Subject: New 52 inch ceiling fan with light

Hello,

We need a new ceiling fan with a light for our bedroom and living-room range. Buyers are replacing an old lamp on an existing outlet box, usually with one wall switch and no wish to open the wall. They want to set three speeds and the light separately, and to reverse the fan for winter. We plan 50,000 a year.

It must suit the 52 inch class (1,320 mm sweep, within 10 mm) and have five wood-look blades, bright metal and white glass. Ceilings are often 2,440 mm high. There the blades must stay at least 2,130 mm above the floor, and nothing may hang more than 420 mm below the ceiling. Some ceilings slope by up to 10 degrees, and the fan must still hang plumb.

The box takes #10 screws at 70 to 89 mm centres, and the hole round it can be ragged out to 115 mm across; please hide it. One person on a ladder fits the fan, so it should weigh no more than 11 kg and leave both hands free for the wiring. The suspension must hold four times the fan's weight.

Supply is 120 V, 60 Hz, with no more than 100 W drawn with everything on. We want at least 1,400 lm from standard E26 bulbs, which the owner changes without tools. Rooms are dry but reach 35 °C, and some fans will run 16 hours a day. The fan has to pass UL 507.

Our aim is a factory cost of 48 US dollars, boxed. We are a mid-sized fan and lighting maker. Between our plant and regular suppliers we can get machining, woodwork, plastics, glass, sheet metal, castings of all kinds, extrusions, metal spinning, painting and plating, motor winding and electronics.

Please send us a design we can tool up for.

Regards,
Product manager, home fans

**Design reasoning**

**What the ceiling leaves us**

A 2,440 mm ceiling and blades at 2,130 mm leave 310 mm from the ceiling to the lowest blade edge. The ceiling joint, the rod and the motor all share that height. The load case is four times the weight: 9.1 kg × 9.81 × 4 = 357 N, taken as 360 N. The motor's reaction also has to reach the ceiling. Even if all of a 60 W input became shaft power at about 180 rpm, the torque would be 60 / 18.9 = 3.2 N·m.

**Hanging plumb, with both hands free**

A rigid flange is the cheapest mount. On a 10 degree ceiling it would lower one blade tip by 660 × sin 10° = 115 mm, which breaks the blade height. So the rod hangs on a ball of 25 mm radius in a spherical socket, free to lean 12 degrees.

A closed socket would have to be threaded onto the rod first, and the fitter would hold the whole fan while driving the box screws. We leave one side of the bracket open by 28 mm. The bracket goes up alone, the fan is lifted 15 mm above its final height so that the ball clears the bracket's floor, the rod passes in sideways, and a funnel leads the ball down. A key opposite the opening stands in a groove in the ball, so the motor's reaction cannot wind up the wires.

The rod is 3/4 inch pipe, 26.9 mm across and 102 mm long. At 150 mm it would put the blades 321 mm and the dome 426 mm below the ceiling, both too low. A much shorter one fails during fitting. The canopy waits on the motor housing while the fan is hung, and its rim then passes only 5 mm under the bracket's magnets with the fan lifted.

**A motor with a still centre**

The light hangs under a turning hub, so its wires must pass through the motor. With an inner rotor they would need slip rings or a second tube. We fix a hollow shaft and let the rotor turn outside the stator. The leads run down a 9 mm bore.

A brushless motor would use less power but needs its own drive board. The cost aim decides for a capacitor induction motor: a 60 W stator 153 mm across, an air gap of 0.35 mm and two 6203 ball bearings. The upper bearing stands on a shaft shoulder and takes the rotor's weight.

For long running in warm rooms the stator has a thermal protector. Air enters through ten 14 mm holes in the band's web and leaves by 24 slots in the housing's shoulder, about 24 × 85 = 2,000 mm². The shoulder faces upward, so the slots are hidden from below.

**Blades through the band**

The wood look could be printed on steel. A blade covers about 676 cm², so 1.5 mm steel would weigh 0.8 kg, against about 0.26 kg for 6 mm plywood. Five steel blades would take the fan to about 11.8 kg, over the limit. We use plywood with wood-grain faces, at 12 degrees pitch.

Each blade slides through a slot in the band, with 1.1 mm free above and below, and lies under a pressed steel seat. Three M5 screws clamp it. At 180 rpm they hold a pull of about 0.26 × 0.365 × 18.9² = 34 N.

**Control over two old wires**

A wall control would need new wiring, so a radio receiver sits in the canopy, above the ball, and a handset comes with the fan. Low and medium speed feed the motor through series capacitors, and high feeds it directly. The receiver case is 104 × 60 × 24 mm and slides onto ledges in the bracket after the fan is hung. The canopy, 131 mm across, covers the case and the ragged hole.

**Light that the owner can reach**

Two 11 W bulbs of 1,000 lm each lie side by side, pointing opposite ways. Standing upright, they would need a dome about 20 mm deeper. The glass dome twists onto three dimples in the light pan and comes off by hand. The reverse switch is behind it.

**How the pieces are made**

At 50,000 a year, press tools and dies pay for themselves.

- **Canopy, trim ring, coupling cover, housing, band and light pan:** drawn from 0.6 to 1 mm DC01 steel, then nickel-chrome plated. They need rounded corners and walls that do not close in toward the mouth.
- **Bracket, coupling and motor covers:** die-cast A380 aluminium. The socket, funnel and key come straight from the die. Draft is needed, and only fits, threads, and screw and pin holes are cut.
- **Blade seats, lower plate and socket plate:** pressed DC01, zinc plated.
- **Shaft:** turned from free-cutting steel, with its seats ground.
- **Ball and receiver case:** injection moulded, in glass-filled nylon and flame-retardant ABS, with thin walls.
- **Rod and blades:** sawn and drilled pipe; routed plywood.
- **Receiver board:** etched FR4, with its parts placed and soldered.

We buy the stator, rotor, bearings, dome, lamp holders, bulbs, handset, capacitors, switch and screws.

**From bench to ceiling**

1. Press the stator and bearings onto the shaft, and close the covers round the rotor.
2. Screw on the band and blade seats.
3. Add the lock nut, coupling, key screw and housing, then the lower plate between its nuts.
4. Pass the lower end of the rod, with the ball above, through trim ring and coupling cover, and pin it in the coupling. Lay the canopy over them.
5. Screw the bracket to the box, hang the fan, slide in the receiver and wire it. Close the canopy.
6. Fit the blades, pan, socket plate, bulbs and dome.

**Check against the brief**

- Sweep: met, 1,321 mm against 1,320 ± 10 mm.
- Five wood-look blades, bright metal, white glass: met.
- Blade height: met. The lowest edge is 273 mm below the ceiling, so 2,167 mm above the floor, less about 3 mm of droop.
- Total drop: met, 378 mm of the 420 mm allowed.
- Sloping ceiling: met; the joint leans 12 degrees and needs 10.
- Box screws: met, slots for 70 to 89 mm centres.
- Ragged hole: met, 131 mm canopy over 115 mm.
- Mass: met, 9.1 kg against 11 kg.
- One-person fitting: met; the ball carries the fan during wiring.
- Four times the weight: to be tested. The shaft's weakest section sees 360 / 55 = 6.5 MPa; the ball, pins and bracket must still be worked out. A box that held a lamp may not be rated for a fan, so the instructions must demand one that is.
- Power: met on ratings, 60 + 22 W plus the receiver, about 84 W of the 100 W.
- No new wires: open until the receiver below works. Reverse: met, by the slide switch.
- Three speeds, separate light: missed so far. The receiver's radio and relays still have to be chosen, laid out on the board and tested with the motor; the model doesn't have them.
- Light: met on paper, and still to be tested. The bulbs should give about 2,000 lm before the glass takes its share; opal glass passes about 80%, which leaves 2,000 × 0.8 = 1,600 lm. With 9 W bulbs of 800 lm it would be 1,280 lm, 120 lm short. Before release, the bulbs must be tested for 1,400 lm through the glass and for heat in the closed dome.
- Bulb change without tools: met with A15 bulbs, 48 mm across. A common A19, 60 mm across, would touch the socket plate, 30 mm above its axis; to take it, the holders must sit lower.
- 35 °C and 16 hours a day: to be tested. We estimate the air round the motor at 20 to 25 K above the room. The winding and capacitor temperatures that follow must be worked out against their ratings.
- UL 507: to be tested. Bracket and rod are earthed and the receiver's leads are clamped.
- Cost: not costed. The induction motor, stock pipe and standard bought parts serve it. Every piece, the assembly and the box must still be priced against the 48 dollars.

Weak spots: airflow has not been measured. The band clears the housing by 3.0 mm but the pan by 4.5 mm, so the two gaps look slightly uneven. Reversing the fan means taking the dome off.

design.py (build123d, millimetres) builds the pieces and their assembly, and ends with product, the parts list, where each made piece names the folder of its shop programs. Its other words: bodies: what moves as one, the first standing still; joins: how the copies of a body hold; joints: a tree, each at 0 in the pose drawn; holds_by: the pair that keeps a setting, or hand, or load; lifts_off: kept on by its weight, or free to be pulled out; flexible: thin and springy; stops: copies that meet at the end of a range; cables: drawn only; order: each copy with the way it comes from, and how far; show: about six seconds of the product at work; stands: false if it is held, hung or bolted down; mounted: what a wall, door or bench holds; beside: lies by the product; carries: the load of its use; yearly: how many are made in a year; spec: the ratings, loads, sizes and flows of such a product; turn: leaves its place by turning; aside: pushed off its place meanwhile. Part 1 of 2:

FILE: design.py
"""Ceiling fan, 52 inch: five blades in a turning band, outer-rotor motor, radio receiver and handset, two-bulb light."""
from math import atan2, cos, degrees, hypot, radians, sin, sqrt, tan

from build123d import *


# Levels above the lowest point of the dome
CEILING_Z, CANOPY_Z, HOUSING_Z, BAND_Z, BLADE_Z, PAN_Z = 378, 317.6, 234, 140.5, 117.5, 93.2

# Drawn shells: (r, z, corner radius) along the face that shows, from the axis to the rim
CANOPY_R, CANOPY_H = 65.5, CEILING_Z - CANOPY_Z
CANOPY = [(0, 0), (39.5, 0, 4), (44, 14, 25), (60, 32, 16), (61.5, 40.5, 1.3), (CANOPY_R, 41, 2), (CANOPY_R, CANOPY_H)]
RING = [(0, 0), (35, 0, 1.8), (35, 5)]
BELL = [(0, 41), (18.5, 41, 4), (24, 18, 35), (35, 0.1)]
HOUSING = [(0, 0), (41, 0, 6), (66, -49, 75), (113, -71, 16), (119, -90.5)]
BAND = [(0, 0), (121, 0, 3), (125.5, -18, 60), (125.5, -40.5)]
PAN_R, PAN_H = 107, 26
PAN = [(0, 0), (PAN_R, 0, 2), (PAN_R, -PAN_H, 3.5), (116, -PAN_H, 4), (121.5, 3.5)]
TRIM_T, SHELL_T, BAND_T = 0.6, 0.8, 1
RING_HOLE, BELL_HOLE, DOME_R = 41, 27.5, 128
CANOPY_HOLE = 72  # it passes ring and cover, so that the canopy lies on the housing while the fan is hung
HOUSING_HOLE, BAND_HOLE, PAN_HOLE = 44, 162, 116
AIR_SLOTS, AIR_SLOT_R, AIR_SLOT_W, AIR_HOLES, AIR_HOLE_R, AIR_HOLE_D = 24, (81, 99), 4, 10, 109, 14  # vents in the housing's shoulder and the band's web
MAGNET_D, MAGNET_H, MAGNET_R = 6, 3, 27.7
CLEAR, LOCK_T = {3: 3.4, 4: 4.5, 5: 5.5}, 0.5  # clearance holes; a lock washer pressed flat

# Blades
BLADES, PITCH, BLADE_T, TIP_R = 5, 12, 6, 8
BLADE_ROOT, BLADE_WAIST, BLADE_CORNER, BLADE_TIP = (70, 46.5), (390, 62), (651, 51), 660.5
SLOT_W, SLOT_H = 109, 8.2
BLADE_HOLES = [(85, 0), (101, -20), (101, 20)]
SEAT_T, SEAT_X, SEAT_LEG, SEAT_W, SEAT_R, SEAT_COLLAR, BEND_R = 2, (74, 108), 32, 49, 4, 2, 1
SEAT_HOLES = [(92, -43), (92, 43)]

# Hanger: the slots take #10 outlet-box screws at 70 to 89 centres
BOX_SLOT, BOX_SLOT_W, BOX_HEAD_ROOM = (35, 44.5), 5.2, 14
BRACKET_TURN, EAR_TURN, EAR_DROP, TWIST_SLOT = -16, 14, 9, 8
STEM_TURN = BRACKET_TURN + 90  # the ball's groove faces the bracket's key
BRACKET_T, BRACKET_W, EAR_R, EAR_W, EAR_T, EAR_H = 3, 42, 64.7, 10, 6.5, 14
LEG_X, LEG_T, LEG_DRAFT, LEG_DROP, LEDGE_X, LEDGE_DROP = 25.5, 2.5, 0.7, 58, 30.4, 26.5  # the legs step outward to carry the receiver
FLOOR_W, FLOOR_L, FLOOR_R, FLOOR_DROP, ROD_GAP = 55.6, 62, 22, 54, 29
SOCKET_TOP, SOCKET_FOOT, FUNNEL_R, KEY_W = 9.5, 15.5, 30, 4  # the socket's edges below the ball's centre, its lead-in and its key
EARTH_BOSS, EARTH_DROP, LUG_L, LUG_T = (-44, 13), 9, 8, 0.8
BALL_Z, BALL_R, BALL_H, BALL_WALL, BALL_BORE, GROOVE_X, BALL_SCREW_DROP, SWING = 331, 25, 20, 3, 27.5, 16, 5, 12
ROD_D, ROD_WALL, ROD_L, ROD_Z = 26.9, 2.5, 102, 239  # 3/4 inch pipe, DN 20 to EN 10255: 26.5 to 27.3 across
PIN_D, PIN_HOLE, BALL_PIN_L, BALL_PIN_DROP, CLEVIS_Z, ROD_EARTH_Z = 6, 6.1, 36, 9.5, 248, 336

# Coupling
COUPLING_Z, FLANGE_R, FLANGE_T, FLANGE_HOLES_R = HOUSING_Z - SHELL_T, 32, 4, 27
CUP_R, CUP_H, CUP_BORE, CUP_SEAT, NECK_R, NECK_H, PAD_DRAFT = 17.5, 37, 27.4, ROD_Z - COUPLING_Z - 1, 12.2, 29, 1.5
CLEVIS_HOLE = 6.5
CLEVIS_HOLE_Z = CLEVIS_Z - COUPLING_Z - (CLEVIS_HOLE - PIN_HOLE) / 2  # the coupling hangs on the pin by the top of its holes
ROD_SCREW_Z, ROD_SCREW_TURNS, SET_SCREW_L = 21, (-45, 45), 8  # both screws press the rod against the far side of the bore
SHAFT_SCREW_Z, SHAFT_SCREW_R, SHAFT_SCREW_HOLE = -18, 14.4, 5

# Motor, about its middle plane
ROTOR_R, ROTOR_H, ROTOR_HOLES_R, STATOR_R, STACK, AIR_GAP = 95, 16, 88, 76.5, 15, 0.35
RIM_H, SKIRT_H, DISH_H, HUB_H, COVER_WALL, BOSS_H = 11.5, 4.5, 22, 30.5, 2.5, 7
VENTS, VENT_D, VENT_R, HUB_HOLE = 10, 14, 55, 30
MOTOR_Z = BAND_Z + RIM_H
BORE, RACE, BEARING_D, BEARING_W, BEARING_H, WAVE_GAP = 17, 24.4, 40, 12, 16, 1.5  # bearing 6203
SHAFT_THREAD, SHAFT_PITCH, SHAFT_BORE, SHAFT_D, STATOR_BORE, COLLAR_D = 14, 1, 9, 16.8, 22, 24
JOURNAL_D, STATOR_SEAT_D, RELIEF_D, RELIEF_W, LEAD_HOLE, LEAD_H = BORE + 0.01, STATOR_BORE + 0.04, 12.6, 2, 6, 11.5
TOP_THREAD_L, FOOT_THREAD_L, FLATS, FLATS_L, NUT_H, BORE_CHAMFER, HEAD_HOLE = 33, 19, 12, 13.5, 7, 0.5, 10

# Light
PLATE = [(0, 20), (54, 20, 4), (60, 0, 6), (78, 0)]
PLATE_T, PLATE_Z, PLATE_HOLES_R, KEYHOLE_D, KEYHOLE_TURN, CLINCH_HOLE = 1.5, PAN_Z + SHELL_T, 71, 9, 7, 5.4
SHAFT_TOP, SHAFT_FOOT = COUPLING_Z - NECK_H - NUT_H - 2 * RELIEF_W - MOTOR_Z, PLATE_Z + PLATE[0][1] + PLATE_T + NUT_H - MOTOR_Z
DIMPLE_D, DIMPLE_H, DIMPLE_T, DIMPLE_DROP = 12, 3, 0.65, 15
DOME_NECK_H, DOME_PLAY, DOME_GAP, DOME_TWIST, DOME_RAMP, DOME_DETENT = 24.5, 0.8, 1.5, 20, 3, 1.2
FOAM_R, FOAM = 101.5, (6, 20, 4)
REFLECTOR_R, REFLECTOR_T, TAB_X, TAB_W, TAB_H, NOTCH_Y, WIRE_HOLE, WIRE_HOLES = 82, 1.5, 68, 28, 40, 9, 10, [(45, -14), (-45, 14)]
POTTING_D, POTTING_H, SLEEVE_D = 7, 4, 5.5
LAMP_Y, LAMP_DROP, HOLDER_D, HOLDER_L, HOLDER_HOLES, E26_D, E26_L, E26_PITCH = 27, 30, 36, 40, 16, 26, 22, 3.629  # E26 holder
SWITCH_R, SWITCH_TURN, SWITCH_HOLES, KNOB, THROW = 46, 205, 28, 5, 4
CAPACITOR_R, CAPACITOR_TURN, CAPACITOR_EAR = 32, 25, 24
SPLICE_D, SPLICE_L, SPLICE_R, SPLICE_TURNS = 8, 18, 24, (-70, 110)
GLASS_T = 3

# Receiver
CASE_L, CASE_W, CASE_R, CASE_H, CASE_WALL, CASE_HOLES = 104, 60, 10, 22.2, 1.8, [(-42, -3.5), (18, -7)]
BOARD_L, BOARD_W, BOARD_R, BOARD_T, STANDOFF, PILOT_L = 98, 54, 7, 1.6, 3, 11
CASE_Z = CEILING_Z - LEDGE_DROP
WIRE_D, WIRE_GRIP = 2.1, 1.6  # 18 AWG leads, and the height to which the case squeezes them
LEADS, THREAD_X, SOLDER_X = {"LINE": -19.5, "N IN": -14.5, "N OUT": -10, "FAN": 3, "LIGHT": 8}, -46, -40.5  # each is threaded through the board before its pad
AERIAL, MODULE = (-44, 23.4), (-22, -3)
CAPACITOR, CAPACITOR_PITCH, CAPACITOR_LEAD = (25, 37, 14), 32.5, 1.7  # CBB61, 4.5 uF 250 V AC
SPEED_CAPACITORS = [(1.5, -7, 0), (34.5, -7, 180)]  # x, y and turn; they lie flat

# Handset
HANDSET, HANDSET_R, HANDSET_AT, KEY_D, KEY_RING = (110, 45, 18), 14, (-240, 300), 9, 12

UP, DOWN = (Align.CENTER, Align.CENTER, Align.MIN), (Align.CENTER, Align.CENTER, Align.MAX)


def polar(r, angle):
    return r * cos(radians(angle)), r * sin(radians(angle))


def radial(angle, r, z):
    """A plane that faces outward, with its y upward."""
    return Plane((*polar(r, angle), z), x_dir=(*polar(1, angle + 90), 0), z_dir=(*polar(1, angle), 0))


def face_line(rows):
    return FilletPolyline(*[row[:2] for row in rows], radius=[row[2] for row in rows[1:-1]])


def sheet_section(rows, t):
    """Sheet to the left of the line through rows, or to the right if t is negative."""
    with BuildSketch() as section:
        with BuildLine():
            face_line(rows)
            offset(amount=abs(t), side=Side.LEFT if t > 0 else Side.RIGHT)
        make_face()
    return section.sketch


def shell(rows, t, hole):
    """A round pressing, with its rim trimmed level."""
    rim, way = Vector(rows[-1]), (Vector(rows[-1]) - Vector(rows[-2][:2])).normalized()
    with BuildPart() as part:
        with BuildSketch(Plane.XZ):
            add(sheet_section([*rows[:-1], tuple(rim + way * 2 * abs(way.Y))[:2]], t))
        revolve(axis=Axis.Z)
        if way.Y:
            split(bisect_by=Plane.XY.offset(rim.Y), keep=Keep.BOTTOM if way.Y > 0 else Keep.TOP)
        Hole(hole / 2)
    return part.part


def turned(points):
    with BuildPart() as part:
        with BuildSketch(Plane.XZ):
            Polygon(*points, align=None)
        revolve(axis=Axis.Z)
    return part.part


# Hanger

EAR_ANGLES = [side + turn for side in (0, 180) for turn in (-EAR_TURN, EAR_TURN)]
BALL_DROP = CEILING_Z - BALL_Z
EARTH_FACE = Pos(*EARTH_BOSS, -EARTH_DROP) * Rot(180, 0, 0)


def ball_radius(depth):
    return sqrt(BALL_R**2 - depth**2)


def leg_line():
    """The inner face of a leg, from its foot to the ceiling."""
    return [(LEG_X, -LEG_DROP), (LEG_X + LEG_DRAFT, -LEDGE_DROP), (LEDGE_X, -LEDGE_DROP), (LEDGE_X + LEG_DRAFT, 0)]


def socket_room():
    """The ball's socket, the funnel that leads into it, and the gap for the rod."""
    foot = -BALL_DROP - SOCKET_FOOT
    with BuildPart() as part:
        with BuildSketch(Plane.XZ):
            with BuildLine():
                arc = RadiusArc((ball_radius(SOCKET_FOOT), foot), (ball_radius(SOCKET_TOP), -BALL_DROP - SOCKET_TOP), -BALL_R)
                Polyline(arc @ 1, (FUNNEL_R, -FLOOR_DROP), (0, -FLOOR_DROP), (0, foot), arc @ 0)
            make_face()
        revolve(axis=Axis.Z)
        with BuildSketch(Plane.XY.offset(-FLOOR_DROP)):
            Rectangle(ROD_GAP, FLOOR_L, align=(Align.CENTER, Align.MAX))
        extrude(amount=FLOOR_DROP + foot, taper=3)
    return part.part


def bracket_casting():
    foot, edge = -BALL_DROP - SOCKET_FOOT, ball_radius(SOCKET_FOOT)
    with BuildPart() as leg:
        with BuildSketch(Plane.XZ) as section:
            outside = [(x + LEG_T, max(z - BRACKET_T, -LEG_DROP)) for x, z in leg_line()]
            Polygon(*outside, (EAR_R + 1, -BRACKET_T), (EAR_R + 1, 0), *leg_line()[::-1], align=None)
            fillet([v for v in section.vertices() if -LEG_DROP < v.Y < 0 and LEG_X + 1 < v.X < EAR_R], 0.8)
        extrude(amount=BRACKET_W, both=True)
        with BuildSketch(), PolarLocations(EAR_R, 2, -EAR_TURN, 4 * EAR_TURN):
            RectangleRounded(2 * EAR_T, EAR_W, 2)
        extrude(amount=-EAR_H, taper=1.5)
        with BuildSketch():
            Circle(EAR_R)
            Rectangle(2 * EAR_R + 1, BRACKET_W, mode=Mode.INTERSECT)
        extrude(amount=foot, taper=1, mode=Mode.INTERSECT)
        with BuildSketch(Plane.XY.offset(-LEDGE_DROP - BRACKET_T - 1)), Locations((BOX_SLOT[0] + 0.8, 0)):  # window for the box screw's head
            Rectangle(BOX_HEAD_ROOM, BOX_HEAD_ROOM)
        extrude(amount=LEDGE_DROP + 1, taper=1.3, mode=Mode.SUBTRACT)
        with BuildSketch():
            SlotCenterPoint((sum(BOX_SLOT) / 2, 0), (BOX_SLOT[1], 0), BOX_SLOT_W)
        extrude(amount=-BRACKET_T, mode=Mode.SUBTRACT)
    with BuildPart() as part:
        with BuildSketch(Plane.XY.offset(-FLOOR_DROP)):
            RectangleRounded(FLOOR_W, FLOOR_L, FLOOR_R)
        extrude(amount=FLOOR_DROP - CANOPY_H, taper=2)
        with Locations((0, 0, foot)):
            Cone(edge + BRACKET_T, edge + BRACKET_T + 1.7, -foot - CANOPY_H, align=UP)
        add(socket_room(), mode=Mode.SUBTRACT)
        for z, width, near, far in ((foot, KEY_W, edge + 0.1, edge + 2), (-FLOOR_DROP, KEY_W - 0.6, edge + 0.4, FUNNEL_R + 0.5)):  # the key faces the gap
            with BuildSketch(Plane.XY.offset(z)), Locations((0, near)):
                Rectangle(width, far - near, align=(Align.CENTER, Align.MIN))
        loft()
        with PolarLocations(0, 2):
            add(leg.part)
        with Locations(EARTH_BOSS):
            Cone(4.5, 4.8, EARTH_DROP, align=DOWN)
    return part.part


def make_hanger_bracket():
    with BuildPart() as part:
        add(bracket_casting())
        with Locations(*[radial(a, EAR_R, -EAR_DROP) for a in EAR_ANGLES], EARTH_FACE):
            Hole(2, EARTH_DROP)  # M4
    return part.part


def ball_groove(wall=0):
    """It flares by the angle of swing, so that the rod can lean with the bracket's key in it."""
    with BuildPart() as part:
        for depth, deeper in ((0, 0), (BALL_H, 0.3)):
            with BuildSketch(Plane.XY.offset(-depth)), Locations((GROOVE_X - deeper - wall, 0)):
                Rectangle(BALL_R, KEY_W + 2 * (wall + depth * tan(radians(SWING))), align=(Align.MIN, Align.CENTER))
        loft()
    return part.part


def ball_moulding():
    bore, inner, floor = BALL_BORE / 2, BALL_R - BALL_WALL, -BALL_PIN_DROP - PIN_D / 2
    with BuildPart() as hollow:
        Sphere(inner)
        with Locations((0, 0, floor)):
            Box(2 * BALL_R, 2 * BALL_R, -floor, align=UP, mode=Mode.INTERSECT)
            Cone(bore + 2.8, bore + 2.6, -floor, align=UP, mode=Mode.SUBTRACT)
        add(ball_groove(2.5), mode=Mode.SUBTRACT)
        with BuildSketch(Plane.XY.offset(floor)), Locations((-BALL_R, 0)):  # rib round the set screw
            Rectangle(BALL_R, 4.5)
        extrude(amount=-floor, taper=0.7, mode=Mode.SUBTRACT)
    with BuildPart() as part:
        Sphere(BALL_R, rotation=(0, 0, 90))
        Box(2 * BALL_R, 2 * BALL_R, BALL_H, align=DOWN, mode=Mode.INTERSECT)
        add(hollow.part, mode=Mode.SUBTRACT)
        Cone(bore, bore + 0.2, BALL_H, align=DOWN, mode=Mode.SUBTRACT)
        with BuildSketch(Plane.XZ):  # cradle of the pin
            with Locations((0, floor + PIN_HOLE / 2)):
                Circle(PIN_HOLE / 2)
                Polygon((-PIN_HOLE / 2, 0), (PIN_HOLE / 2, 0), (PIN_HOLE / 2 + 0.2, -floor), (-PIN_HOLE / 2 - 0.2, -floor), align=None)
        extrude(amount=bore + 3.5, both=True, mode=Mode.SUBTRACT)
        add(ball_groove(), mode=Mode.SUBTRACT)
    return part.part


def make_hanger_ball():
    with BuildPart() as part:
        add(ball_moulding())
        with Locations(radial(180, BALL_R, -BALL_SCREW_DROP)):
            Hole(1.5, BALL_R / 2)  # M3
    return part.part


ROD_PINS = [CLEVIS_Z - ROD_Z, BALL_Z - BALL_PIN_DROP - ROD_Z]


def make_downrod():
    with BuildPart() as part:
        Cylinder(ROD_D / 2, ROD_L, align=UP)
        Hole(ROD_D / 2 - ROD_WALL)
        with Locations(*[radial(90, 0, z) for z in ROD_PINS]):
            Hole(PIN_HOLE / 2)
        with Locations(radial(180, ROD_D / 2, ROD_EARTH_Z - ROD_Z)):
            Hole(2, 2 * ROD_WALL)  # M4 for the earth lead
    return part.part


def twist_slot():
    """Open to the rim, so that the canopy hangs on two loosened screws."""
    w = CLEAR[4] / 2
    return [(-w, -w, w), (TWIST_SLOT + w, -w, w), (TWIST_SLOT + w, EAR_DROP + w, 0.5), (TWIST_SLOT - w, EAR_DROP + w, 0.5), (TWIST_SLOT - w, w, 1), (-w, w, w - 0.1)]


def rounded(corners):
    with BuildSketch() as sketch:
        with BuildLine():
            FilletPolyline(*[c[:2] for c in corners], radius=[c[2] for c in corners], close=True)
        make_face()
    return sketch.sketch


def make_canopy():
    with BuildPart() as part:
        add(shell(CANOPY, TRIM_T, CANOPY_HOLE))
        with Locations(*[radial(a, CANOPY_R, CANOPY_H - EAR_DROP) for a in EAR_ANGLES[::2]]):
            Hole(CLEAR[4] / 2, 3)
        with BuildSketch(*[radial(a, CANOPY_R, CANOPY_H - EAR_DROP) for a in EAR_ANGLES[1::2]]):
            add(rounded(twist_slot()))
        extrude(amount=3, both=True, mode=Mode.SUBTRACT)
    return part.part


def make_trim_ring():
    return shell(RING, TRIM_T, RING_HOLE)


def make_coupling_cover():
    return shell(BELL, -TRIM_T, BELL_HOLE)


FLANGE_HOLES = [polar(FLANGE_HOLES_R, a) for a in range(0, 360, 90)]


def make_upper_housing():
    with BuildPart() as part:
        add(shell(HOUSING, -SHELL_T, HOUSING_HOLE))
        with Locations(*FLANGE_HOLES):
            Hole(CLEAR[4] / 2, 2)
        with BuildSketch(), PolarLocations(sum(AIR_SLOT_R) / 2, AIR_SLOTS):
            SlotCenterToCenter(AIR_SLOT_R[1] - AIR_SLOT_R[0], AIR_SLOT_W)
        extrude(amount=HOUSING[-1][1], mode=Mode.SUBTRACT)
    return part.part


def coupling_casting(stock=0.4):
    with BuildPart() as part:
        Cone(FLANGE_R - 0.1, FLANGE_R, FLANGE_T, align=DOWN)
        Cone(CUP_R, CUP_R - 0.6, CUP_H, align=UP)
        Cone(NECK_R - 0.6, NECK_R, NECK_H, align=DOWN)
        for turn in ROD_SCREW_TURNS:  # pads for the rod's set screws
            with BuildSketch(Plane.XY.rotated((0, 0, turn))):
                RectangleRounded(ROD_D / 2 + SET_SCREW_L, 9, 2, align=(Align.MIN, Align.CENTER))
            extrude(amount=ROD_SCREW_Z + 4.5, taper=PAD_DRAFT)
        with BuildSketch():  # pad for the shaft's screw
            RectangleRounded(SHAFT_SCREW_R - SHAFT_SCREW_Z * tan(radians(PAD_DRAFT)), 11, 1.5, align=(Align.MIN, Align.CENTER))
        extrude(amount=SHAFT_SCREW_Z - 5, taper=PAD_DRAFT)
        with Locations(*FLANGE_HOLES):
            Cone(4, 4.3, 2 * FLANGE_T, align=DOWN)
        Cone(ROD_D / 2 - ROD_WALL, ROD_D / 2 - ROD_WALL + 0.3, CUP_SEAT + stock, align=UP, mode=Mode.SUBTRACT)
        with Locations((0, 0, CUP_SEAT + stock)):
            Cone(CUP_BORE / 2 - 0.9, CUP_BORE / 2 - 0.2, CUP_H - CUP_SEAT - stock, align=UP, mode=Mode.SUBTRACT)
        fillet([e for e in part.edges().filter_by(Plane.XY) if -FLANGE_T - 0.1 < e.center().Z < 0.1 and hypot(*tuple(e @ 0)[:2]) < FLANGE_HOLES_R - 5], 0.8)
        Cone(SHAFT_THREAD / 2 - 1.5, SHAFT_THREAD / 2 - 0.8, NECK_H - 2, align=DOWN, mode=Mode.SUBTRACT)
    return part.part


SET_SCREWS = [radial(turn, ROD_D / 2 + SET_SCREW_L, ROD_SCREW_Z) for turn in ROD_SCREW_TURNS]
SHAFT_SCREW = Plane(Location(radial(0, SHAFT_SCREW_R, SHAFT_SCREW_Z)) * Rot(PAD_DRAFT, 0, 0))  # square to its drafted pad


def make_coupling():
    with BuildPart() as part:
        add(coupling_casting())
        Hole(SHAFT_THREAD / 2)  # M14 x 1
        with Locations((0, 0, CUP_SEAT)):  # bored for the rod, which ends clear of the step
            Cylinder(CUP_BORE / 2, CUP_H, align=UP, mode=Mode.SUBTRACT)
        with Locations(*FLANGE_HOLES):
            Hole(2)  # M4
        with Locations(SHAFT_SCREW):
            Hole(2, SHAFT_SCREW_R - 4)  # M4
        with Locations(*SET_SCREWS):
            Hole(2.5, SET_SCREW_L + 2)  # M5
        with Locations(radial(90, 0, CLEVIS_HOLE_Z)):
            Hole(CLEVIS_HOLE / 2)
    return part.part


# Motor

def shaft_steps():
    """(diameter, from, to) from the foot upward."""
    low, high = WAVE_GAP - BEARING_H, BEARING_H
    levels = [SHAFT_FOOT - FOOT_THREAD_L, SHAFT_FOOT - RELIEF_W, SHAFT_FOOT, low - BEARING_W, low, -STACK / 2, STACK / 2, high, high + BEARING_W, SHAFT_TOP, SHAFT_TOP + RELIEF_W, SHAFT_TOP + TOP_THREAD_L]
    sizes = [SHAFT_THREAD, RELIEF_D, SHAFT_D, JOURNAL_D, COLLAR_D, STATOR_SEAT_D, STATOR_BORE - 0.2, JOURNAL_D, SHAFT_D, RELIEF_D, SHAFT_THREAD]
    return list(zip(sizes, levels, levels[1:]))


LOCK_H = COUPLING_Z + SHAFT_SCREW_Z + 0.2 - MOTOR_Z

def make_shaft():
    with BuildPart() as part:
        for d, low, high in shaft_steps():
            with Locations((0, 0, low)):
                Cylinder(d / 2, high - low, align=UP)
        chamfer([part.edges().filter_by(GeomType.CIRCLE).sort_by(Axis.Z)[i] for i in (0, -1)], 0.8)
        Hole(SHAFT_BORE / 2)
        chamfer([e for e in part.edges().filter_by(GeomType.CIRCLE) if e.radius == SHAFT_BORE / 2], BORE_CHAMFER)
        with Locations(radial(0, STATOR_BORE / 2, LEAD_H)):
            Hole(LEAD_HOLE / 2, STATOR_BORE / 2)
        with Locations(radial(STEM_TURN, SHAFT_THREAD / 2, LOCK_H)):  # the coupling's screw enters here, so that the thread can't unwind
            Hole(SHAFT_SCREW_HOLE / 2, SHAFT_THREAD / 2)
        with Locations((0, 0, SHAFT_FOOT - FOOT_THREAD_L)), GridLocations(0, FLATS + SHAFT_THREAD, 1, 2):  # flats key the lower plate
            Box(SHAFT_THREAD, SHAFT_THREAD, FLATS_L, align=UP, mode=Mode.SUBTRACT)
    return part.part


ROTOR_HOLES = [polar(ROTOR_HOLES_R, 360 / BLADES * i) for i in range(BLADES)]

BAND_HOLES = [polar(hypot(x, y), degrees(atan2(y, x)) + 360 / BLADES * i) for i in range(BLADES) for x, y in SEAT_HOLES]
POCKET_H = BEARING_H + BEARING_W
TIGHT_POCKET, FREE_POCKET = BEARING_D - 0.015, BEARING_D + 0.01  # the lower bearing slides under its wave washer


def cover_inside(pocket, stock=0):
    """From the hub's hole to the skirt; stock is left on the bearing pocket and the rotor's seat, with draft."""
    dish, seat = DISH_H - COVER_WALL, ROTOR_H / 2 - stock
    return [(HUB_HOLE / 2, HUB_H), (HUB_HOLE / 2, POCKET_H - stock), (pocket / 2 - 2 * stock, POCKET_H - stock), (pocket / 2 - stock, BEARING_H), (23, BEARING_H), (23.5, dish), (71, dish),
            (78.5 + stock * 0.65, seat), (ROTOR_R - 1.5 * stock, seat), (ROTOR_R - stock, SKIRT_H)]


def cover_casting(pocket, lugs, stock=0):
    with BuildPart() as part:
        add(turned([*cover_inside(pocket, stock), (ROTOR_R + 3, SKIRT_H), (ROTOR_R + 2.7, RIM_H), (80, RIM_H), (72.5, DISH_H), (23.5, DISH_H), (23, HUB_H)]))
        fillet([e for e in part.edges().filter_by(GeomType.CIRCLE) if 23.2 < e.radius < 81 and e.center().Z > ROTOR_H / 2 + 1], 1.5)
        with PolarLocations(VENT_R, VENTS), Locations((0, 0, DISH_H)):
            Cone(VENT_D / 2 - 0.3, VENT_D / 2, COVER_WALL, align=DOWN, mode=Mode.SUBTRACT)
        if lugs:
            with Locations(*[(x, y, RIM_H) for x, y in BAND_HOLES]):
                Cone(5.5, 5.2, BOSS_H, align=DOWN)
    return part.part


def make_upper_motor_cover():
    with BuildPart() as part:
        add(cover_casting(TIGHT_POCKET, lugs=False))
        with Locations(*ROTOR_HOLES):
            Hole(CLEAR[4] / 2)
    return part.part


def make_lower_motor_cover():
    with BuildPart() as part:
        add(cover_casting(FREE_POCKET, lugs=True))
        with Locations(*ROTOR_HOLES):
            Hole(CLEAR[4] / 2)
        with Locations(*BAND_HOLES):
            Hole(2)  # M4
    return part.part


def make_stator():
    with BuildPart() as part:
        with BuildSketch(Plane.XZ):
            Rectangle(STATOR_R, STACK, align=(Align.MIN, Align.CENTER))
            with Locations((50, 0), (64, 0)):  # auxiliary and main coils
                RectangleRounded(12, STACK + 19, 5)
        revolve(axis=Axis.Z)
        Hole(STATOR_BORE / 2)
        chamfer([e for e in part.edges().filter_by(GeomType.CIRCLE) if e.radius == STATOR_BORE / 2], 0.4)
    return part.part


def make_rotor():
    with BuildPart() as part:
        Cylinder(ROTOR_R - 0.03, ROTOR_H)
        chamfer(part.edges().filter_by(GeomType.CIRCLE), 0.5)
        Hole(STATOR_R + AIR_GAP)
        with Locations(*ROTOR_HOLES):
            Hole(2)  # M4
    return part.part


def make_wave_washer():
    """39 x 32 x 0.3, drawn 0.2 higher than its gap."""
    with BuildPart() as part:
        with BuildSketch(Plane.XZ):
            with BuildLine():
                Spline(*[(x, (WAVE_GAP - 0.1) / 2 * cos(radians(20 * x))) for x in range(-27, 28, 3)])
            trace(line_width=0.3)
        extrude(amount=20, both=True)
        Cylinder(39 / 2, 2 * WAVE_GAP, mode=Mode.INTERSECT)
        Hole(32 / 2)
    return part.part


# Blades and band

ON_BLADE = Pos(0, 0, BLADE_Z) * Rot(-PITCH, 0, 0)
EACH_BLADE = [Rot(0, 0, 360 / BLADES * i) for i in range(BLADES)]


def blade_outline():
    side = [BLADE_ROOT, BLADE_WAIST, BLADE_CORNER]
    with BuildSketch() as outline:
        with BuildLine():
            ThreePointArc(*side)
            mirror(about=Plane.XZ)
            ThreePointArc(BLADE_CORNER, (BLADE_TIP, 0), (BLADE_CORNER[0], -BLADE_CORNER[1]))
            Line(BLADE_ROOT, (BLADE_ROOT[0], -BLADE_ROOT[1]))
        make_face()
        fillet(outline.vertices(), TIP_R)
    return outline.sketch


def make_blade():
    with BuildPart() as part:
        extrude(blade_outline(), BLADE_T, dir=(0, 0, 1))
        with Locations(*BLADE_HOLES):
            Hole(CLEAR[5] / 2)
    return part.part


BAND_VENTS = [polar(AIR_HOLE_R, 360 / AIR_HOLES * i) for i in range(AIR_HOLES)]
ON_SLOT = Pos(0, 0, -BAND_Z) * ON_BLADE * Location(radial(0, ROTOR_R, BLADE_T / 2))


def make_band():
    with BuildPart() as part:
        add(shell(BAND, -BAND_T, BAND_HOLE))
        with BuildSketch(*[turn * ON_SLOT for turn in EACH_BLADE]):
            SlotOverall(SLOT_W, SLOT_H)
        extrude(amount=40, mode=Mode.SUBTRACT)
        with Locations(*BAND_HOLES):
            Hole(CLEAR[4] / 2, 2)
        with Locations(*BAND_VENTS):
            Hole(AIR_HOLE_D / 2, 2)
        with Locations(*ROTOR_HOLES):
            Hole(HEAD_HOLE / 2, 2)  # room for the motor's screw heads
    return part.part


def seat_rows():
    """The seat's underside across the blade, from the blade's middle: flange, leg, pitched pad, leg, flange."""
    flange, leg = BAND_Z - BAND_T - SEAT_T - BLADE_Z, SEAT_LEG + SEAT_T
    pad = lambda y: BLADE_T / cos(radians(PITCH)) - y * tan(radians(PITCH))
    foot = leg - (flange - pad(leg)) * sin(radians(PITCH)) * cos(radians(PITCH))  # the long leg stands square on the pad
    return [(-SEAT_W, flange), (-leg, flange, BEND_R), (-leg, pad(-leg), BEND_R + SEAT_T), (foot, pad(foot), BEND_R + SEAT_T), (leg, flange, BEND_R), (SEAT_W, flange)]


def make_blade_seat():
    with BuildPart() as part:
        with BuildSketch(Plane.YZ.offset(SEAT_X[0])):
            add(sheet_section(seat_rows(), SEAT_T))
        extrude(amount=SEAT_X[1] - SEAT_X[0], dir=(1, 0, 0))
        fillet([e for e in part.edges().filter_by(Axis.Z) if abs(e.center().Y) > SEAT_W - 0.1], SEAT_R)
        with Locations(*SEAT_HOLES):
            Hole(CLEAR[4] / 2)
        with Locations(Rot(-PITCH, 0, 0)), Locations(*[(x, y, BLADE_T + SEAT_T) for x, y in BLADE_HOLES]):
            Cylinder((5 + SEAT_T) / 2, SEAT_COLLAR, align=UP)
            Hole(2.5, 3)  # M5
    return part.part


# Light

PAN_HOLES, REFLECTOR_HOLES = [[polar(PLATE_HOLES_R, a) for a in range(first, 360, 120)] for first in (0, 60)]
KEYHOLES = [(polar(PLATE_HOLES_R, a), polar(PLATE_HOLES_R, a + KEYHOLE_TURN)) for a in (120, 240)]
DIMPLE_ANGLES, DIMPLE_BALL = (30, 150, 270), (DIMPLE_D**2 / 4 + DIMPLE_H**2) / (2 * DIMPLE_H)


def keyed_hole():
    with BuildSketch() as hole:
        Circle(SHAFT_THREAD / 2 + 0.1)
        Rectangle(2 * SHAFT_THREAD, FLATS + 0.2, mode=Mode.INTERSECT)
    return hole.sketch


def make_lower_plate():
    with BuildPart() as part:
        add(shell(PLATE, PLATE_T, FLATS - 1))
        extrude(keyed_hole(), 2 * PLATE[0][1], mode=Mode.SUBTRACT)
        with Locations(*PAN_HOLES, *REFLECTOR_HOLES):
            Hole(CLINCH_HOLE / 2)
    return part.part


def pan_pressing():
    with BuildPart() as part:
        add(shell(PAN, SHELL_T, PAN_HOLE))
        with BuildSketch():
            with Locations(PAN_HOLES[0], *REFLECTOR_HOLES):
                Circle(CLEAR[4] / 2)
            for seat, entry in KEYHOLES:
                SlotArc(Edge.make_line(seat, entry), CLEAR[4])
                with Locations(entry):
                    Circle(KEYHOLE_D / 2)
        extrude(amount=2, both=True, mode=Mode.SUBTRACT)
    return part.part


def dimples(ball, out_to):
    """They carry the dome."""
    with BuildPart() as part:
        with Locations(*[radial(a, PAN_R - DIMPLE_H + DIMPLE_BALL, -DIMPLE_DROP) for a in DIMPLE_ANGLES]):
            Sphere(ball)
        Cylinder(out_to, PAN_H, align=DOWN, mode=Mode.INTERSECT)
    return part.part


def make_light_pan():
    with BuildPart() as part:
        add(pan_pressing())
        add(dimples(DIMPLE_BALL, PAN_R + SHELL_T / 2))
        add(dimples(DIMPLE_BALL - DIMPLE_T, PAN_R + 2 * SHELL_T), mode=Mode.SUBTRACT)
    return part.part


ON_SWITCH, ON_CAPACITOR = Rot(0, 0, SWITCH_TURN) * Pos(SWITCH_R, 0), Rot(0, 0, CAPACITOR_TURN) * Pos(CAPACITOR_R, 0)
ON_TABS = [Rot(0, 0, a) * Location(Plane((TAB_X + BEND_R, -LAMP_Y, -REFLECTOR_T - LAMP_DROP), x_dir=(0, 1, 0), z_dir=(-1, 0, 0))) for a in (0, 180)]


def reflector_outline():
    with BuildSketch() as outline:
        Circle(REFLECTOR_R)
        with PolarLocations(0, 2), Locations((TAB_X, -NOTCH_Y)):
            Rectangle(REFLECTOR_R, REFLECTOR_R, align=(Align.MIN, Align.MAX), mode=Mode.SUBTRACT)
        fillet(outline.vertices(), 2)
    return outline.sketch


def make_socket_plate():
    t = REFLECTOR_T
    with BuildPart() as part:
        extrude(reflector_outline(), t, dir=(0, 0, -1))
        with BuildSketch(*[Plane.XZ.rotated((0, 0, a)).offset(LAMP_Y) for a in (0, 180)]):
            add(sheet_section([(TAB_X - 1, -t), (TAB_X + BEND_R, -t, BEND_R), (TAB_X + BEND_R, -t - TAB_H)], t))
        extrude(amount=TAB_W / 2, both=True)
        with Locations(*WIRE_HOLES):
            Hole(WIRE_HOLE / 2, 2)
        with Locations(*REFLECTOR_HOLES):
            Hole(CLEAR[4] / 2, 2)
        with Locations(*PAN_HOLES):
            Hole(KEYHOLE_D / 2, 2)
        with Locations(*ON_TABS):
            Hole(POTTING_D / 2 + 0.25, 2)
            with GridLocations(HOLDER_HOLES, 0, 2, 1):
                Hole(CLEAR[3] / 2, 2)
        with Locations(ON_SWITCH):
            Box(KNOB + 1, KNOB + THROW + 1, 4, mode=Mode.SUBTRACT)
            with GridLocations(0, SWITCH_HOLES, 1, 2):
                Hole(CLEAR[3] / 2, 2)
        with Locations(ON_CAPACITOR * Pos(0, CAPACITOR_EAR)):
            Hole(CLEAR[3] / 2, 2)
    return part.part


def make_dome():
    shoulder, neck, level = PAN_Z - PAN_H - DOME_GAP, PAN_R - DOME_PLAY, PAN_Z - DIMPLE_DROP
    groove_r = neck - DIMPLE_H
    pocket = sqrt(DIMPLE_BALL**2 - (DIMPLE_BALL - DIMPLE_H + DOME_PLAY) ** 2)
    with BuildPart() as bayonet:  # an entry, a ramp, and behind its crest a pocket in which weight and foam pads keep the dimple
        with BuildSketch(Plane.XZ.rotated((0, 0, -4))), Locations((groove_r, shoulder + 2)):
            Rectangle(5, DOME_NECK_H, align=Align.MIN)
        revolve(axis=Axis.Z, revolution_arc=DOME_TWIST + 4)
        split(bisect_by=Plane.XY.offset(level + pocket - DOME_DETENT).rotated((DOME_RAMP, 0, 0)), keep=Keep.BOTTOM)
        with BuildSketch(Plane.XZ.rotated((0, 0, DOME_TWIST - 4))), Locations((groove_r, shoulder + 2)):
            Rectangle(5, DOME_NECK_H, align=Align.MIN)
        revolve(axis=Axis.Z, revolution_arc=8)
        with Locations(radial(0, groove_r + 0.1, level)):
            Cylinder(pocket, 4, align=UP)
    with BuildPart() as part:
        with BuildSketch(Plane.XZ) as section:
            with Locations((0, DOME_R)):
                Circle(DOME_R)
            Rectangle(DOME_R, shoulder, align=Align.MIN, mode=Mode.INTERSECT)
            fillet(section.vertices().sort_by(Axis.X)[-1], 1)
            with Locations((0, shoulder)):  # neck
                Rectangle(neck, DOME_NECK_H, align=Align.MIN)
            with BuildLine():
                inner, top = groove_r - GLASS_T, shoulder - GLASS_T
                bowl = RadiusArc((0, GLASS_T), (sqrt((DOME_R - GLASS_T) ** 2 - (DOME_R - top) ** 2), top), GLASS_T - DOME_R)
                Polyline(bowl @ 1, (inner, top), (inner, PAN_Z), (0, PAN_Z), bowl @ 0)
            make_face(mode=Mode.SUBTRACT)
        revolve(axis=Axis.Z)
        with Locations(*[Rot(0, 0, a) for a in DIMPLE_ANGLES]):
            add(bayonet.part, mode=Mode.SUBTRACT)
    return part.part


SWITCH_LUGS = [(-9.5, y, 7) for y in (-7.5, -2.5, 2.5, 7.5)]


def make_lamp_holder():
    """Its terminals are potted inside the porcelain; both leads leave at the back, in one sleeve."""
    with BuildPart() as part:
        Cylinder(HOLDER_D / 2, HOLDER_L, align=UP)
        Cylinder(POTTING_D / 2, POTTING_H, align=DOWN)
        with Locations((0, 0, HOLDER_L)):
            Hole(E26_D / 2, E26_L)
        with GridLocations(HOLDER_HOLES, 0, 2, 1):
            Hole(1.5, 9)  # M3
    return part.part


def make_bulb():
    """A15, 48 x 85."""
    with BuildPart() as part:
        Cylinder(E26_D / 2, E26_L, align=UP)
        with Locations((0, 0, E26_L)):
            Cone(E26_D / 2 + 2, 22.5, 31, align=UP)
        with Locations((0, 0, 61)):
            Sphere(24)
    return part.part


def make_switch_body():
    with BuildPart() as part:
        Box(13, SWITCH_HOLES + 7, 1.5, align=UP)
        Box(13, 21, 10, align=UP)
        with Locations(*SWITCH_LUGS):
            Box(3, 2, 0.6, align=(Align.MIN, Align.CENTER, Align.CENTER))
        Box(KNOB + 0.2, KNOB + THROW, 2, align=UP, mode=Mode.SUBTRACT)
        with Locations((0, 0, 2)):
            Box(KNOB + 3.2, KNOB + THROW + 4, 3.2, align=UP, mode=Mode.SUBTRACT)
        with GridLocations(0, SWITCH_HOLES, 1, 2):
            Hole(CLEAR[3] / 2)
    return part.part


def make_switch_slider():
    with BuildPart() as part:
        with Locations((0, 0, 2)):
            Box(KNOB + 3, KNOB + 3, 3.1, align=UP)
            Box(KNOB, KNOB, 9, align=DOWN)
    return part.part


def make_capacitor():
    with BuildPart() as part:
        Box(*CAPACITOR, align=UP)
        with BuildSketch(), Locations((0, CAPACITOR_EAR - 5)):
            SlotCenterToCenter(10, 9, rotation=90)
        extrude(amount=2)
        with Locations((0, CAPACITOR_EAR)):
            Hole(CLEAR[3] / 2)
    return part.part


# Receiver

CASE_VENTS = [(x + step, y) for x, y, _ in SPEED_CAPACITORS for step in (-6, 0, 6)]  # over the capacitors' cases, clear of bare copper
ON_CAPACITORS = [Pos(x, y) * Rot(0, 0, turn) for x, y, turn in SPEED_CAPACITORS]
CAPACITOR_PINS = [(CAPACITOR[0] / 2 + CAPACITOR_LEAD, side * CAPACITOR_PITCH / 2) for side in (1, -1)]


def make_receiver_base():
    with BuildPart() as part:
        with BuildSketch():
            RectangleRounded(CASE_L, CASE_W, CASE_R)
        extrude(amount=CASE_WALL)
        with BuildSketch(Plane.XY.offset(CASE_WALL)):  # lip inside the cover
            for inset, mode in ((CASE_WALL + 0.2, Mode.ADD), (CASE_WALL + 1.4, Mode.SUBTRACT)):
                RectangleRounded(CASE_L - 2 * inset, CASE_W - 2 * inset, CASE_R - inset, mode=mode)
            with Locations(*[(-CASE_L / 2, y) for y in LEADS.values()]):
                Rectangle(5 * CASE_WALL, WIRE_D + 0.4, mode=Mode.SUBTRACT)
            with Locations(*[(CASE_WALL + 1 - CASE_L / 2, CASE_HOLES[0][1] + y) for y in (-2, 2)]):  # ribs take the squeeze on the leads to the screw
                Rectangle(20, 1.2, align=(Align.MIN, Align.CENTER))
        extrude(amount=STANDOFF - 1)
        with Locations(*CASE_HOLES):
            Cone(3.2, 3, CASE_WALL + STANDOFF, align=UP)
            Hole(1.6)
    return part.part


def case_room():
    with BuildPart() as part:
        with BuildSketch():
            RectangleRounded(CASE_L - 2 * CASE_WALL, CASE_W - 2 * CASE_WALL, CASE_R - CASE_WALL)
        extrude(amount=CASE_H - CASE_WALL, taper=1)
        fillet(part.edges().group_by(Axis.Z)[-1], 1)
    return part.part


def lead_notches():
    """They clamp the leads against the base."""
    with BuildPart() as part:
        with BuildSketch(), Locations(*[(-CASE_L / 2, y) for y in LEADS.values()]):
            Rectangle(4 * CASE_WALL, WIRE_D + 0.2)
        extrude(amount=WIRE_GRIP, taper=3)
    return part.part


def make_receiver_cover():
    board_top = STANDOFF + BOARD_T
    with BuildPart() as part:
        with BuildSketch():
            RectangleRounded(CASE_L, CASE_W, CASE_R)
        extrude(amount=CASE_H, taper=1)
        fillet(part.edges().group_by(Axis.Z)[-1], 1 + CASE_WALL)
        add(case_room(), mode=Mode.SUBTRACT)
        with Locations(*[(x, y, board_top) for x, y in CASE_HOLES]):
            Cone(3, 3.4, CASE_H - board_top - 1, align=UP)
            Cone(1.25, 1.13, PILOT_L, align=UP, mode=Mode.SUBTRACT)
            with Locations((0, 0, PILOT_L)):
                Cone(1.6, 1.9, CASE_H - board_top - PILOT_L, align=UP, mode=Mode.SUBTRACT)
        with BuildSketch(Plane.XY.offset(CASE_H)):
            with Locations(*CASE_VENTS):
                SlotOverall(26, 2, rotation=90)
        extrude(amount=-CASE_WALL, mode=Mode.SUBTRACT)
        add(lead_notches(), mode=Mode.SUBTRACT)
    return part.part


def make_receiver_board():
    with BuildPart() as part:
        with BuildSketch():
            RectangleRounded(BOARD_L, BOARD_W, BOARD_R)
        extrude(amount=BOARD_T)
        with Locations(*CASE_HOLES):
            Hole(1.6)
        with Locations(*[(THREAD_X, y) for y in LEADS.values()]):
            Hole(WIRE_D / 2 + 0.15)
        with Locations(*[(SOLDER_X, y) for y in LEADS.values()]):
            Hole(0.7)
    return part.part


def make_speed_capacitor():
    with BuildPart() as part:
        Box(*CAPACITOR, align=UP)
        with Locations(*[(x + 0.4, y, CAPACITOR[2] / 2) for x, y in CAPACITOR_PINS]):  # pins, bent down to the board
            Box(0.8, 0.8, CAPACITOR[2] / 2, align=(Align.MAX, Align.CENTER, Align.MAX))
            Box(2 * CAPACITOR_LEAD, 0.8, 0.8, align=(Align.MAX, Align.CENTER, Align.MAX))
    return part.part


def make_handset():
    """Keys for high, medium, low and off round the key for the light."""
    length, width, height = HANDSET
    with BuildPart() as part:
        with BuildSketch():
            RectangleRounded(length, width, HANDSET_R)
        extrude(amount=height)
        fillet(part.edges().filter_by(Plane.XY), 4)
        with Locations((length / 4, 0, height)):
            Cylinder(KEY_D / 2, 1.5, align=UP)
            with PolarLocations(KEY_RING, 4):
                Cylinder(KEY_D / 2, 1.5, align=UP)
    return part.part


# Standard parts

def make_screw(d, length):
    head, high = {2.9: (5.5, 2.4), 3: (5.6, 2.4), 4: (8, 3.1), 5: (9.5, 3.7)}[d]
    with BuildPart() as part:
        Cylinder(head / 2, high, align=UP)
        fillet(part.edges().sort_by(Axis.Z)[-1], high / 2)
        Cylinder(d / 2, length, align=DOWN)
        with Locations((0, 0, high)), PolarLocations(0, 2, angular_range=180):
            Box(d, d / 5, high / 2, align=DOWN, mode=Mode.SUBTRACT)
    return part.part


def make_round(d, height, bore=0, align=UP):
    with BuildPart() as part:
        Cylinder(d / 2, height, align=align)
        if bore:
            Hole(bore / 2)
    return part.part


def make_nut(d, flats, height):
    with BuildPart() as part:
        with BuildSketch():
            RegularPolygon(flats / 2, 6, major_radius=False)
            Circle(d / 2, mode=Mode.SUBTRACT)
        extrude(amount=height)
    return part.part


CLEVIS_GRIP = 2 * CUP_R


def make_clevis_pin():
    r, g = PIN_D / 2, -CLEVIS_GRIP
    return turned([(0, 2), (0, g - 3), (r, g - 3), (r, g - 0.75), (2.5, g - 0.75), (2.5, g), (r, g), (r, 0), (5, 0), (5, 2)])


def make_grommet(hole, sheet, bore, lip, high):
    r = hole / 2
    return turned([(bore / 2, -sheet - high), (r + lip, -sheet - high), (r + lip, -sheet), (r, -sheet), (r, 0), (r + lip, 0), (r + lip, high), (bore / 2, high)])


def make_bush(hole, depth, bore, flange):
    r = hole / 2 + 0.2
    return turned([(bore / 2, -depth), (r, -depth), (r, 0), (flange / 2, 0), (flange / 2, 1.5), (bore / 2, 1.5)])


def make_earth_lug():
    with BuildPart() as part:
        with BuildSketch():
            Circle(4)
            Rectangle(3, LUG_L, align=(Align.CENTER, Align.MIN))
            Circle(2.15, mode=Mode.SUBTRACT)
        extrude(amount=LUG_T)
    return part.part


FLIP, HANG, STEM = Rot(180, 0, 0), Rot(0, 0, BRACKET_TURN), Rot(0, 0, STEM_TURN)

AT_CEILING = HANG * Pos(0, 0, CEILING_Z)
AT_CASE, AT_BALL, AT_COUPLING = [STEM * Pos(0, 0, z) for z in (CASE_Z, BALL_Z, COUPLING_Z)]
AT_BOARD = AT_CASE * Pos(0, 0, CASE_WALL + STANDOFF)
AT_MOTOR, AT_PAN = Pos(0, 0, MOTOR_Z), Pos(0, 0, PAN_Z)
SPLICES = [Location(radial(a, SPLICE_R, PAN_Z + SPLICE_D / 2)) for a in SPLICE_TURNS]
EARTH_POINTS = [AT_CEILING * EARTH_FACE * Rot(0, 0, 180), STEM * Location(radial(180, ROD_D / 2, ROD_EARTH_Z)) * Rot(0, 0, 90)]

if __name__ == "__main__":
    def facing(angle, r, z):
        return Location(radial(angle, r, z))

    blade, seat, holder, bulb = make_blade(), make_blade_seat(), make_lamp_holder(), make_bulb()

    m3x6, m4x6, m4x8, m4x10, m5x12, tapping = [make_screw(*size) for size in ((3, 6), (4, 6), (4, 8), (4, 10), (5, 12), (2.9, 16))]
    inner_ring, outer_ring = make_round(RACE, BEARING_W, BORE), make_round(BEARING_D, BEARING_W, RACE + 0.6)
    set_screw, washer, magnet = make_round(5, SET_SCREW_L, align=DOWN), make_round(10, 1, 5.3), make_round(MAGNET_D, MAGNET_H)
    lug, lock_washer, grommet = make_earth_lug(), make_round(9, LOCK_T, 4.3), make_grommet(WIRE_HOLE, REFLECTOR_T, SLEEVE_D, 2, 1.5)
    spring_washer, m3_nut, shaft_nut, locked = make_round(10, LOCK_T, 5.3), make_nut(3, 5.5, 2.4), make_nut(SHAFT_THREAD, 21, NUT_H), Pos(0, 0, LOCK_T)
    speed_capacitor, foam = make_speed_capacitor(), Box(*FOAM, align=DOWN)
    clinch_nut = turned([(2, -0.9), (CLINCH_HOLE / 2, -0.9), (CLINCH_HOLE / 2, 0), (3.95, 0), (3.95, 2), (2, 2)])
    on_covers = [AT_MOTOR * side * Pos(x, y, RIM_H) for side in (Pos(), FLIP) for x, y in ROTOR_HOLES]
    under_seats = [Pos(x, y, BAND_Z - BAND_T - SEAT_T) * FLIP for x, y in BAND_HOLES]
    switch_ears = [AT_PAN * ON_SWITCH * Pos(0, y * SWITCH_HOLES / 2) for y in (-1, 1)]
    bearings = [AT_MOTOR * Pos(0, 0, z) for z in (BEARING_H, WAVE_GAP - POCKET_H)]
    under_blades = [turn * ON_BLADE * Pos(x, y) * FLIP for turn in EACH_BLADE for x, y in BLADE_HOLES]
    under_plate = Pos(0, 0, PLATE_Z + PLATE[0][1]) * FLIP
    clevis = STEM * facing(90, CLEVIS_GRIP / 2, CLEVIS_Z)
    assembly = Compound(children=[
        AT_CEILING * make_hanger_bracket(),  # Hanger bracket-1
        *[place * lug for place in EARTH_POINTS],  # Earth lug
        *[place * Pos(0, 0, LUG_T) * lock_washer for place in EARTH_POINTS],  # Earth lock washer
        EARTH_POINTS[0] * Pos(0, 0, LUG_T) * locked * m4x8,  # Bracket earth screw-1
        EARTH_POINTS[1] * Pos(0, 0, LUG_T) * locked * m4x6,  # Earth screw-1
        AT_CASE * make_receiver_base(),  # Receiver base-1
        AT_BOARD * make_receiver_board(),  # Receiver board-1
        AT_BOARD * Pos(*MODULE, BOARD_T) * Box(20, 34, 15, align=UP),  # Power module-1
        *[AT_BOARD * Pos(0, 0, BOARD_T) * place * speed_capacitor for place in ON_CAPACITORS],  # Speed capacitor
        AT_CASE * Pos(0, 0, CASE_WALL) * make_receiver_cover(),  # Receiver cover-1
        *[AT_CASE * Pos(x, y) * FLIP * tapping for x, y in CASE_HOLES],  # Receiver screw
        HANG * Pos(0, 0, CANOPY_Z) * make_canopy(),  # Canopy-1
        *[AT_CEILING * facing(a, CANOPY_R, -EAR_DROP) * m4x8 for a in EAR_ANGLES],  # Canopy screw
        Pos(0, 0, CANOPY_Z - MAGNET_H - TRIM_T) * make_trim_ring(),  # Trim ring-1
        *[HANG * Pos(*polar(MAGNET_R, a), CANOPY_Z - MAGNET_H) * magnet for a in (90, 210, 330)],  # Magnet
        AT_BALL * make_hanger_ball(),  # Hanger ball-1
        AT_BALL * facing(90, -BALL_PIN_L / 2, -BALL_PIN_DROP) * make_round(PIN_D, BALL_PIN_L),  # Ball pin-1
        AT_BALL * facing(180, ROD_D / 2 + 10, -BALL_SCREW_DROP) * make_round(3, 10, align=DOWN),  # Ball screw-1
        STEM * Pos(0, 0, ROD_Z) * make_downrod(),  # Downrod-1
        Pos(0, 0, ROD_Z + ROD_L) * make_bush(ROD_D - 2 * ROD_WALL, 2.5, 18, ROD_D),  # Rod bush-1
        Pos(0, 0, HOUSING_Z) * make_coupling_cover(),  # Coupling cover-1
        AT_COUPLING * make_coupling(),  # Coupling-1
        AT_COUPLING * make_bush(SHAFT_THREAD, 6, 8.6, 18),  # Wire bush-1
        clevis * make_clevis_pin(),  # Clevis pin-1
        clevis * Pos(0, 0, -CLEVIS_GRIP - 0.72) * make_round(11, 0.7, 5),  # Clip-1
        *[AT_COUPLING * Location(place) * set_screw for place in SET_SCREWS],  # Set screw
        AT_COUPLING * Location(SHAFT_SCREW) * lock_washer,  # Key lock washer-1
        AT_COUPLING * Location(SHAFT_SCREW) * locked * m4x10,  # Key screw-1
        STEM * Pos(0, 0, HOUSING_Z) * make_upper_housing(),  # Upper housing-1
        *[STEM * Pos(x, y, HOUSING_Z) * m4x8 for x, y in FLANGE_HOLES],  # Housing screw
        AT_MOTOR * make_shaft(),  # Shaft-1
        AT_MOTOR * facing(0, 4, LEAD_H) * make_round(LEAD_HOLE + 0.2, 9, LEAD_HOLE - 1),  # Lead sleeve-1
        AT_MOTOR * make_stator(),  # Stator-1
        AT_MOTOR * make_rotor(),  # Rotor-1
        *[place * inner_ring for place in bearings],  # Bearing inner ring
        *[place * outer_ring for place in bearings],  # Bearing outer ring
        AT_MOTOR * Pos(0, 0, WAVE_GAP / 2 - POCKET_H) * make_wave_washer(),  # Wave washer-1
        AT_MOTOR * make_upper_motor_cover(),  # Upper motor cover-1
        AT_MOTOR * FLIP * make_lower_motor_cover(),  # Lower motor cover-1
        *[place * lock_washer for place in on_covers],  # Motor lock washer
        *[place * locked * m4x10 for place in on_covers],  # Motor screw
        Pos(0, 0, BAND_Z) * make_band(),  # Band-1
        *[turn * Pos(0, 0, BLADE_Z) * seat for turn in EACH_BLADE],  # Blade seat
        *[place * lock_washer for place in under_seats],  # Seat lock washer
        *[place * locked * m4x10 for place in under_seats],  # Seat screw
        *[turn * ON_BLADE * blade for turn in EACH_BLADE],  # Blade
        *[place * washer for place in under_blades],  # Blade washer
        *[place * Pos(0, 0, 1) * spring_washer for place in under_blades],  # Blade lock washer
        *[place * Pos(0, 0, 1) * locked * m5x12 for place in under_blades],  # Blade screw
        Pos(0, 0, PLATE_Z) * make_lower_plate(),  # Lower plate-1
        *[Pos(x, y, PLATE_Z + PLATE_T) * clinch_nut for x, y in PAN_HOLES + REFLECTOR_HOLES],  # Clinch nut
        under_plate * make_round(28, LOCK_T, 15),  # Shaft lock washer-1
        *[place * shaft_nut for place in (under_plate * locked, AT_MOTOR * Pos(0, 0, SHAFT_FOOT) * FLIP, AT_COUPLING * Pos(0, 0, -NECK_H) * FLIP)],  # Shaft nut
        AT_PAN * make_light_pan(),  # Light pan-1
        *[AT_PAN * Rot(0, 0, a + 60) * Pos(FOAM_R, 0) * foam for a in DIMPLE_ANGLES],  # Dome pad
        *[AT_PAN * Pos(x, y) * FLIP * m4x6 for x, y in PAN_HOLES],  # Pan screw
        AT_PAN * make_socket_plate(),  # Socket plate-1
        *[AT_PAN * Pos(x, y, -REFLECTOR_T) * FLIP * m4x6 for x, y in REFLECTOR_HOLES],  # Plate screw
        *[AT_PAN * Pos(x, y) * grommet for x, y in WIRE_HOLES],  # Grommet
        *[place * make_round(SPLICE_D, SPLICE_L) for place in SPLICES],  # Wire connector
        AT_PAN * ON_CAPACITOR * make_capacitor(),  # Run capacitor-1
        AT_PAN * ON_CAPACITOR * Pos(0, CAPACITOR_EAR, -REFLECTOR_T) * FLIP * m3x6,  # Capacitor screw-1
        AT_PAN * ON_CAPACITOR * Pos(0, CAPACITOR_EAR, 2) * m3_nut,  # Capacitor nut-1
        AT_PAN * ON_SWITCH * make_switch_body(),  # Reverse switch-1
        AT_PAN * ON_SWITCH * Pos(0, -THROW / 2) * make_switch_slider(),  # Switch slider-1
        *[ear * Pos(0, 0, -REFLECTOR_T) * FLIP * m3x6 for ear in switch_ears],  # Switch screw
        *[ear * Pos(0, 0, 1.5) * m3_nut for ear in switch_ears],  # Switch nut
        *[AT_PAN * tab * holder for tab in ON_TABS],  # Lamp holder
        *[AT_PAN * tab * Pos(x * HOLDER_HOLES / 2, 0, -REFLECTOR_T) * FLIP * m3x6 for tab in ON_TABS for x in (-1, 1)],  # Holder screw
        *[AT_PAN * tab * Pos(0, 0, HOLDER_L - E26_L) * bulb for tab in ON_TABS],  # Bulb
        Location() * make_dome(),  # Dome-1
        Pos(*HANDSET_AT) * Rot(0, 0, 90) * make_handset(),  # Handset-1
    ])


def copies(name, count):
    return [f"{name}-{i + 1}" for i in range(count)]


def made(name, material, finish):
    return {name: {"folder": name.lower().replace(" ", "_"), "material": material, "finish": finish}}


def thread(male, d, pitch, start, end):
    return {"male": male, "d": d, "pitch": pitch, "from": list(start), "to": list(end)}


def put(names, way, travel, **more):
    return {"put": [names] if isinstance(names, str) else names, "from": list(way), "travel": travel, **more}


def outward(angle):
    return (*polar(1, angle), 0)
